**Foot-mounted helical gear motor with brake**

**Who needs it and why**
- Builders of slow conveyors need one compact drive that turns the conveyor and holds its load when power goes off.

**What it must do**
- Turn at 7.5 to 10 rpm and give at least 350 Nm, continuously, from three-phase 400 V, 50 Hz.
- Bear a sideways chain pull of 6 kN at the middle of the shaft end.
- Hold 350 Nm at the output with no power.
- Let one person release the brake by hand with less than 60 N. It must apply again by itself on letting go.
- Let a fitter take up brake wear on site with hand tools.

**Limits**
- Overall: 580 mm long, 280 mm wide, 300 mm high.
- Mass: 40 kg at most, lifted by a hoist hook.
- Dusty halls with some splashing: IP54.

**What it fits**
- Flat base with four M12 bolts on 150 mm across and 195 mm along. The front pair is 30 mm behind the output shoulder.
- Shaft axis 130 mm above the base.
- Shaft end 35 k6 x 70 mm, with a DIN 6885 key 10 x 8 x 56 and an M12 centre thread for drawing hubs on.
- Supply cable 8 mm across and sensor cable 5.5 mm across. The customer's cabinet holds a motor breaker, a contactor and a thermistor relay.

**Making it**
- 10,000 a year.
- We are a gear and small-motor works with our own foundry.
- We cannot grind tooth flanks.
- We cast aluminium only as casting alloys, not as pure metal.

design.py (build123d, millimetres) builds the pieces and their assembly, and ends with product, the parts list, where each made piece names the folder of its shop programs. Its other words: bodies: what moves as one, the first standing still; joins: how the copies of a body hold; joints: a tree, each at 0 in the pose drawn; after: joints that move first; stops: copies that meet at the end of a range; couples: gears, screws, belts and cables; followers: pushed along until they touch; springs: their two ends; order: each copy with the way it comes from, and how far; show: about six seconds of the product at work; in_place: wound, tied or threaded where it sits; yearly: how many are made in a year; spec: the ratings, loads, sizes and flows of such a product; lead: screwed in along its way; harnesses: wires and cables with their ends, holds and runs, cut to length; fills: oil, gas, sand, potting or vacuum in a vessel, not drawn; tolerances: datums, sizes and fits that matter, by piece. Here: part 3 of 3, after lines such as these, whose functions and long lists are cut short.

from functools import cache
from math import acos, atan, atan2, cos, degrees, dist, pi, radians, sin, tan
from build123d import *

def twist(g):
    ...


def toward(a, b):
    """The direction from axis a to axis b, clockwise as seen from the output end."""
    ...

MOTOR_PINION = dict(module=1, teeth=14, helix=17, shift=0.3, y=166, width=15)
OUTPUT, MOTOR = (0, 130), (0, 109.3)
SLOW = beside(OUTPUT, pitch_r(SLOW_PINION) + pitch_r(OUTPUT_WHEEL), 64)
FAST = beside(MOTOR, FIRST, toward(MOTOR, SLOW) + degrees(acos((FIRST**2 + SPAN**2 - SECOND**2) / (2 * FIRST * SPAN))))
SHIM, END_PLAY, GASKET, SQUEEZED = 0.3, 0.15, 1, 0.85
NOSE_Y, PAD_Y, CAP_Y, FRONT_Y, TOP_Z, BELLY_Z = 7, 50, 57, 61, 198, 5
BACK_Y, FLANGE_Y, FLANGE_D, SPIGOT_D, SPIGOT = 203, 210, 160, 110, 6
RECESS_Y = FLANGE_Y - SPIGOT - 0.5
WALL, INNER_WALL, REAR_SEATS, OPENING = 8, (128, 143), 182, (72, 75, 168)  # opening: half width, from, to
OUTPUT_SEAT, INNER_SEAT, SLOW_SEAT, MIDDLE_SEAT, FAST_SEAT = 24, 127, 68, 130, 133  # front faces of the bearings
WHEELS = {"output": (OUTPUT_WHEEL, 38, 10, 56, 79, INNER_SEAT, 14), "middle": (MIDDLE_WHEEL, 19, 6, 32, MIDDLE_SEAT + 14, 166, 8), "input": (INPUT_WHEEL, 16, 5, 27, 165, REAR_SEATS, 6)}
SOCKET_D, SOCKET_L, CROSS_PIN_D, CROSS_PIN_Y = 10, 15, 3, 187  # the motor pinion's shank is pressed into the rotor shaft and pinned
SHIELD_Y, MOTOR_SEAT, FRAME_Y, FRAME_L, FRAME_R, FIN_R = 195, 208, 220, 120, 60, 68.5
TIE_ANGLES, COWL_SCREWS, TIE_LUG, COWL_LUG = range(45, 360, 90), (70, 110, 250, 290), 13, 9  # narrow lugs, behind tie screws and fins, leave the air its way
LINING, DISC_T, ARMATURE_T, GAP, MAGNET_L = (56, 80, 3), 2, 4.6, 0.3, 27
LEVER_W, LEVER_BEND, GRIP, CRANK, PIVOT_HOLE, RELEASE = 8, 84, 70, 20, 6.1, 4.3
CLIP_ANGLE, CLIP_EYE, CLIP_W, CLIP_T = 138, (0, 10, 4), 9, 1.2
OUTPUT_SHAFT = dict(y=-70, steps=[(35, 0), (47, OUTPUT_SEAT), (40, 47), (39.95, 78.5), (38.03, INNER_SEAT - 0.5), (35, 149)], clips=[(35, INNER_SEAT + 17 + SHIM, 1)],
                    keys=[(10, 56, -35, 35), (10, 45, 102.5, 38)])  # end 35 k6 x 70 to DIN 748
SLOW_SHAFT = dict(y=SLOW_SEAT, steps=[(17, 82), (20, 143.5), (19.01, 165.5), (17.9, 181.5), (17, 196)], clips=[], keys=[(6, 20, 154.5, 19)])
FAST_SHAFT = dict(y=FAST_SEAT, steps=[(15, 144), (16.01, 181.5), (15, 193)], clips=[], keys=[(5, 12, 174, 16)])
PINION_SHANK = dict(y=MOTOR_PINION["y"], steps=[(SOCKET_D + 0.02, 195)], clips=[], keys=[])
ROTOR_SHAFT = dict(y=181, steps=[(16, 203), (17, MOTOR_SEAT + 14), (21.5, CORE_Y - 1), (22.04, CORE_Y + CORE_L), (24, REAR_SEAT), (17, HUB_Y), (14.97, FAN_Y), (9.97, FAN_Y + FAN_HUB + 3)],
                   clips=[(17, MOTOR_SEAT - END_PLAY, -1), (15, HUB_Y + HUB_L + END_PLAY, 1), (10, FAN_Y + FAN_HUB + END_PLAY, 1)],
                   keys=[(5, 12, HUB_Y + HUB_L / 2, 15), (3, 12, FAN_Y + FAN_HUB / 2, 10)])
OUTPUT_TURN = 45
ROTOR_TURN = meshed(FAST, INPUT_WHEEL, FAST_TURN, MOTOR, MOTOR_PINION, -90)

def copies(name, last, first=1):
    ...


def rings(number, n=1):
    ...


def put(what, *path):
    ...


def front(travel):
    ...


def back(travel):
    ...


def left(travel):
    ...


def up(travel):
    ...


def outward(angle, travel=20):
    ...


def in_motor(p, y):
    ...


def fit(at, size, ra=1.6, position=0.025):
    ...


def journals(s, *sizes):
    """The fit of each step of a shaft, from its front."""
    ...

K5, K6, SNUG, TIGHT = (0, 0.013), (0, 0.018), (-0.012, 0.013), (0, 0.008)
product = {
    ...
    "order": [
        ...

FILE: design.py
        put(rings("6207-2RS"), front(145)),
        put("Output wheel-1", outward(toward(SLOW, OUTPUT), 4), (1.75, -1.5, 3), up(150)),
        {"group": "output shaft", "steps": [{"put": ["Output shaft-1"]}, put(rings("6308-2RS"), back(130)), put("Output spacer-1", back(110)), put(["Key 10-1", "Output key-1"], outward(OUTPUT_TURN))]},
        put("@output shaft", front(150)), put("Shim 45-1", back(10), up(100)), put("Shaft circlip 35-1", back(10), up(100)),
        put("Bore circlip 90-1", front(100)), put(["Output seal-1", "Large cap-1", "Small cap-1"], front(140)),
        put("Cover gasket-1", up(30)), put("Cover-1", up(30)), put([*copies("Cover screw", 10), "Eyebolt-1"], up(30)),
        put("Breather-1", front(20)), put("Oil plug-1", left(-20)), put("Oil plug-2", back(50)),
        # The cage is cast into the core
        {"group": "rotor", "steps": [{"put": ["Rotor core-1"]}, put("Rotor cage-1", back(80)), put("Rotor shaft-1", back(160)), put(rings("6203-2RS"), back(120))]},
        {"group": "stator", "steps": [{"put": ["Stator core-1"]}, {"put": ["Stator winding-1"], "in_place": "wound"}, put("Thermistor-1", left(20)),
                                      put("Motor frame-1", back(120)), put("Stator pin-1", left(30)), put("Grommet-1", back(20))]},
        {"group": "disc", "steps": [{"put": ["Brake disc-1"]}, put("Brake lining-1", front(10)), put("Brake lining-2", back(10))]},
        {"group": "coil", "steps": [{"put": ["Coil bobbin-1"]}, {"put": ["Brake coil-1"], "in_place": "wound"}]},
        {"group": "brake", "steps": [
            {"put": ["Magnet body-1"]}, put("@coil", front(30)), {"put": ["Coil potting-1"], "in_place": "poured"}, put("Brake seal-1", back(20)),
            put(copies("Brake spring", 3), front(30)), put("Armature-1", front(20)), put(copies("Setting sleeve", 3), front(30)),
            put(copies("Return spring", 2), front(40)), put(copies("Pull washer", 2), front(20)), put(copies("Pull screw", 2), front(60)),
            put("Release lever-1", back(30)), put("Pivot pin-1", left(-30)), put("Pivot pin-2", left(30)), put(copies("Lock nut", 2), back(20))]},
        {"group": "box", "steps": [{"put": ["Terminal box-1"]}, put("Lead grommet-1", left(40))]},
        {"group": "motor", "steps": [
            {"put": ["Flange shield-1"]}, put(rings("6303-2RS"), back(30)), put("Bore circlip 47-2", back(20)), put("@rotor", back(80)),
            put("Shaft circlip 17-1", front(50)), put("Motor seal-1", front(50)), put("Flinger-1", front(40)),
            put("Motor pinion-1", front(30)), put("Pinion pin-1", outward(ROTOR_TURN)),  # pressed in with the shaft's fan end on the anvil
            put("O-ring-1", back(235)), put("@stator", back(235)), put("O-ring-2", back(120)), put("Wave washer-1", back(120)), put("Brake shield-1", back(120)), put(copies("Tie screw", 4), back(150)),
            put("Key 5-2", outward(ROTOR_TURN, 4), back(100)), put("Brake hub-1", back(100)), put("Shaft circlip 15-1", back(100)), put("@disc", back(100)),
            put("@brake", back(100)), put(copies("Brake screw, thread lock", 3), back(60)),
            {"put": ["Dust band-1"], "in_place": "opened"},  # a closed ring, stretched over lever and magnet
            put("Cable clip-1", outward(CLIP_ANGLE)), put("Clip screw, thread lock-1", outward(CLIP_ANGLE)),
            put("Key 3-1", outward(ROTOR_TURN)), put("Fan-1", back(30)), put("Shaft circlip 10-1", back(20)), put("Fan cowl-1", back(120)), put("Slot strip-1", front(60), up(30)),
            *[put(f"Cowl screw, thread lock-{n}", outward(a)) for n, a in enumerate(COWL_SCREWS, 1)],
            put("Earth lock washer-3", left(20)), put("Earth screw-3", left(20)),
            put("Neck gasket-1", left(20)), put("@box", left(80)), put(copies("Box screw", 4), left(50)), put("Earth lock washer-2", left(40)), put("Earth screw-2", left(40)),
            put("Terminal board-1", left(40)), put(copies("Board screw", 2), left(40)), put("Rectifier-1", left(40)), put(copies("Board screw", 4, 3), left(40)),
            put("Thermistor terminal-1", left(40)), put("Board screw-5", left(40)),
            put(copies("Terminal washer", 6), left(20)), put(copies("Terminal nut", 6), left(20)),
            put("Star link-1", left(20)), put(copies("Terminal washer", 12, 10), left(20)), put(copies("Terminal nut", 12, 10), left(20)),
            put("O-ring-3", front(50))]},
        {**put("@motor", back(14), back(90)), "lead": 360 / twist(MOTOR_PINION), "at": in_motor((0, 0), FLANGE_Y)},
        put("Flange screw-2", back(23), up(-15), back(220)), *[put(f"Flange screw-{n}", back(23), outward(90 * n - 90, 120)) for n in (1, 3, 4)],
        # The supply and sensor cables go in on site, with only the lid off
        put(["Cable gland-1", "Sensor cable gland-1"], back(20)),
        put(["Earth lock washer-1", *copies("Terminal washer", 9, 7)], left(40)), put(["Earth screw-1", *copies("Terminal nut", 9, 7)], left(40)),
        put("Lid gasket-1", left(30)), put("Terminal lid-1", left(30)), put(copies("Lid lock washer", 4), left(20)), put(copies("Lid screw", 4), left(50)),
    ],
    "show": [{"move": {"release": RELEASE}, "seconds": 0.6}, {"move": {"motor": 28800}, "seconds": 5, "steady": True}, {"move": {"release": 0}, "seconds": 0.4}],
    "tolerances": {
        "Housing": {"general": "ISO 2768-mK", "datums": [(75, 130, 0), (45, OUTPUT_SEAT + 10, OUTPUT[1]), (47, NOSE_Y, OUTPUT[1])], "features": [
            *[fit((x + d / 2, y + 2, z), "H7") for (x, z), d, seats in (
                (OUTPUT, 90, [OUTPUT_SEAT]), (OUTPUT, 72, [INNER_WALL[0]]),
                (SLOW, 47, [SLOW_SEAT, MIDDLE_SEAT, REAR_SEATS]), (FAST, 35, [CAP_Y, FAST_SEAT, REAR_SEATS])) for y in seats],
            fit((SPIGOT_D / 2, RECESS_Y + 2, MOTOR[1]), "H7", position=0.05),
            *[{"at": (x, y, OUTPUT[1]), "place": 0.05} for x, y in ((46, OUTPUT_SEAT - END_PLAY - 3), (43, OUTPUT_SEAT + 23))]]},
        "Motor frame": {"features": [fit((SPIGOT_D / 2, 0, FRAME_L / 2), "H7")]},
        "Flange shield": {"features": [fit((23.5, 0, 5), "H7"), fit((17.5, 0, -8), "H8"), *[fit((SPIGOT_D / 2, 0, z), SNUG) for z in (-2, FRAME_Y - FLANGE_Y + 2)]]},
        "Brake shield": {"features": [fit((20, 0, -2), "H7"), fit((SPIGOT_D / 2, 0, -2), SNUG)]},
        "Output shaft": journals(OUTPUT_SHAFT, K6, "h9", K5, None, TIGHT, K5), "Slow pinion shaft": journals(SLOW_SHAFT, "js5", "js5", TIGHT, None, "js5"),
        "Fast pinion shaft": journals(FAST_SHAFT, "js5", TIGHT, "js5"), "Motor pinion": journals(PINION_SHANK, TIGHT),
        "Rotor shaft": {"features": [fit((0, SOCKET_D / 2, SOCKET_L / 2), "H7"), *journals(ROTOR_SHAFT, "h9", "js5", None, TIGHT, None, "js5")["features"]]},
        **{f"{name.title()} wheel": {"features": [fit((-bore / 2, 0, 8), "H5", 0.8)]} for name, (_, bore, *_) in WHEELS.items()},
        "together": [["Rotor shaft", "Motor pinion"]],
    },
    "fills": [{"in": "Housing-1", "of": "mineral oil", "litres": 0.95}],  # up to the level plug
    "spec": {
        "volts": 400, "watts": 370, "ip": 54, "rpm": 1380, "size": [None, None, 262.5], "grams": 37000,
        "mates": [["Output shaft-1", "keyed shaft 35"], ["Output shaft-1", "M12"]],
        "loads": [{"joint": "output", "newton_metres": 400}, {"on": "Output shaft-1", "newtons": 7000, "way": [0, 0, -1], "at": [0, -35, OUTPUT[1]]}],
        "work": [{"drive": "release", "by": "hand", "out": "lift", "travel": GAP}],
    },
}
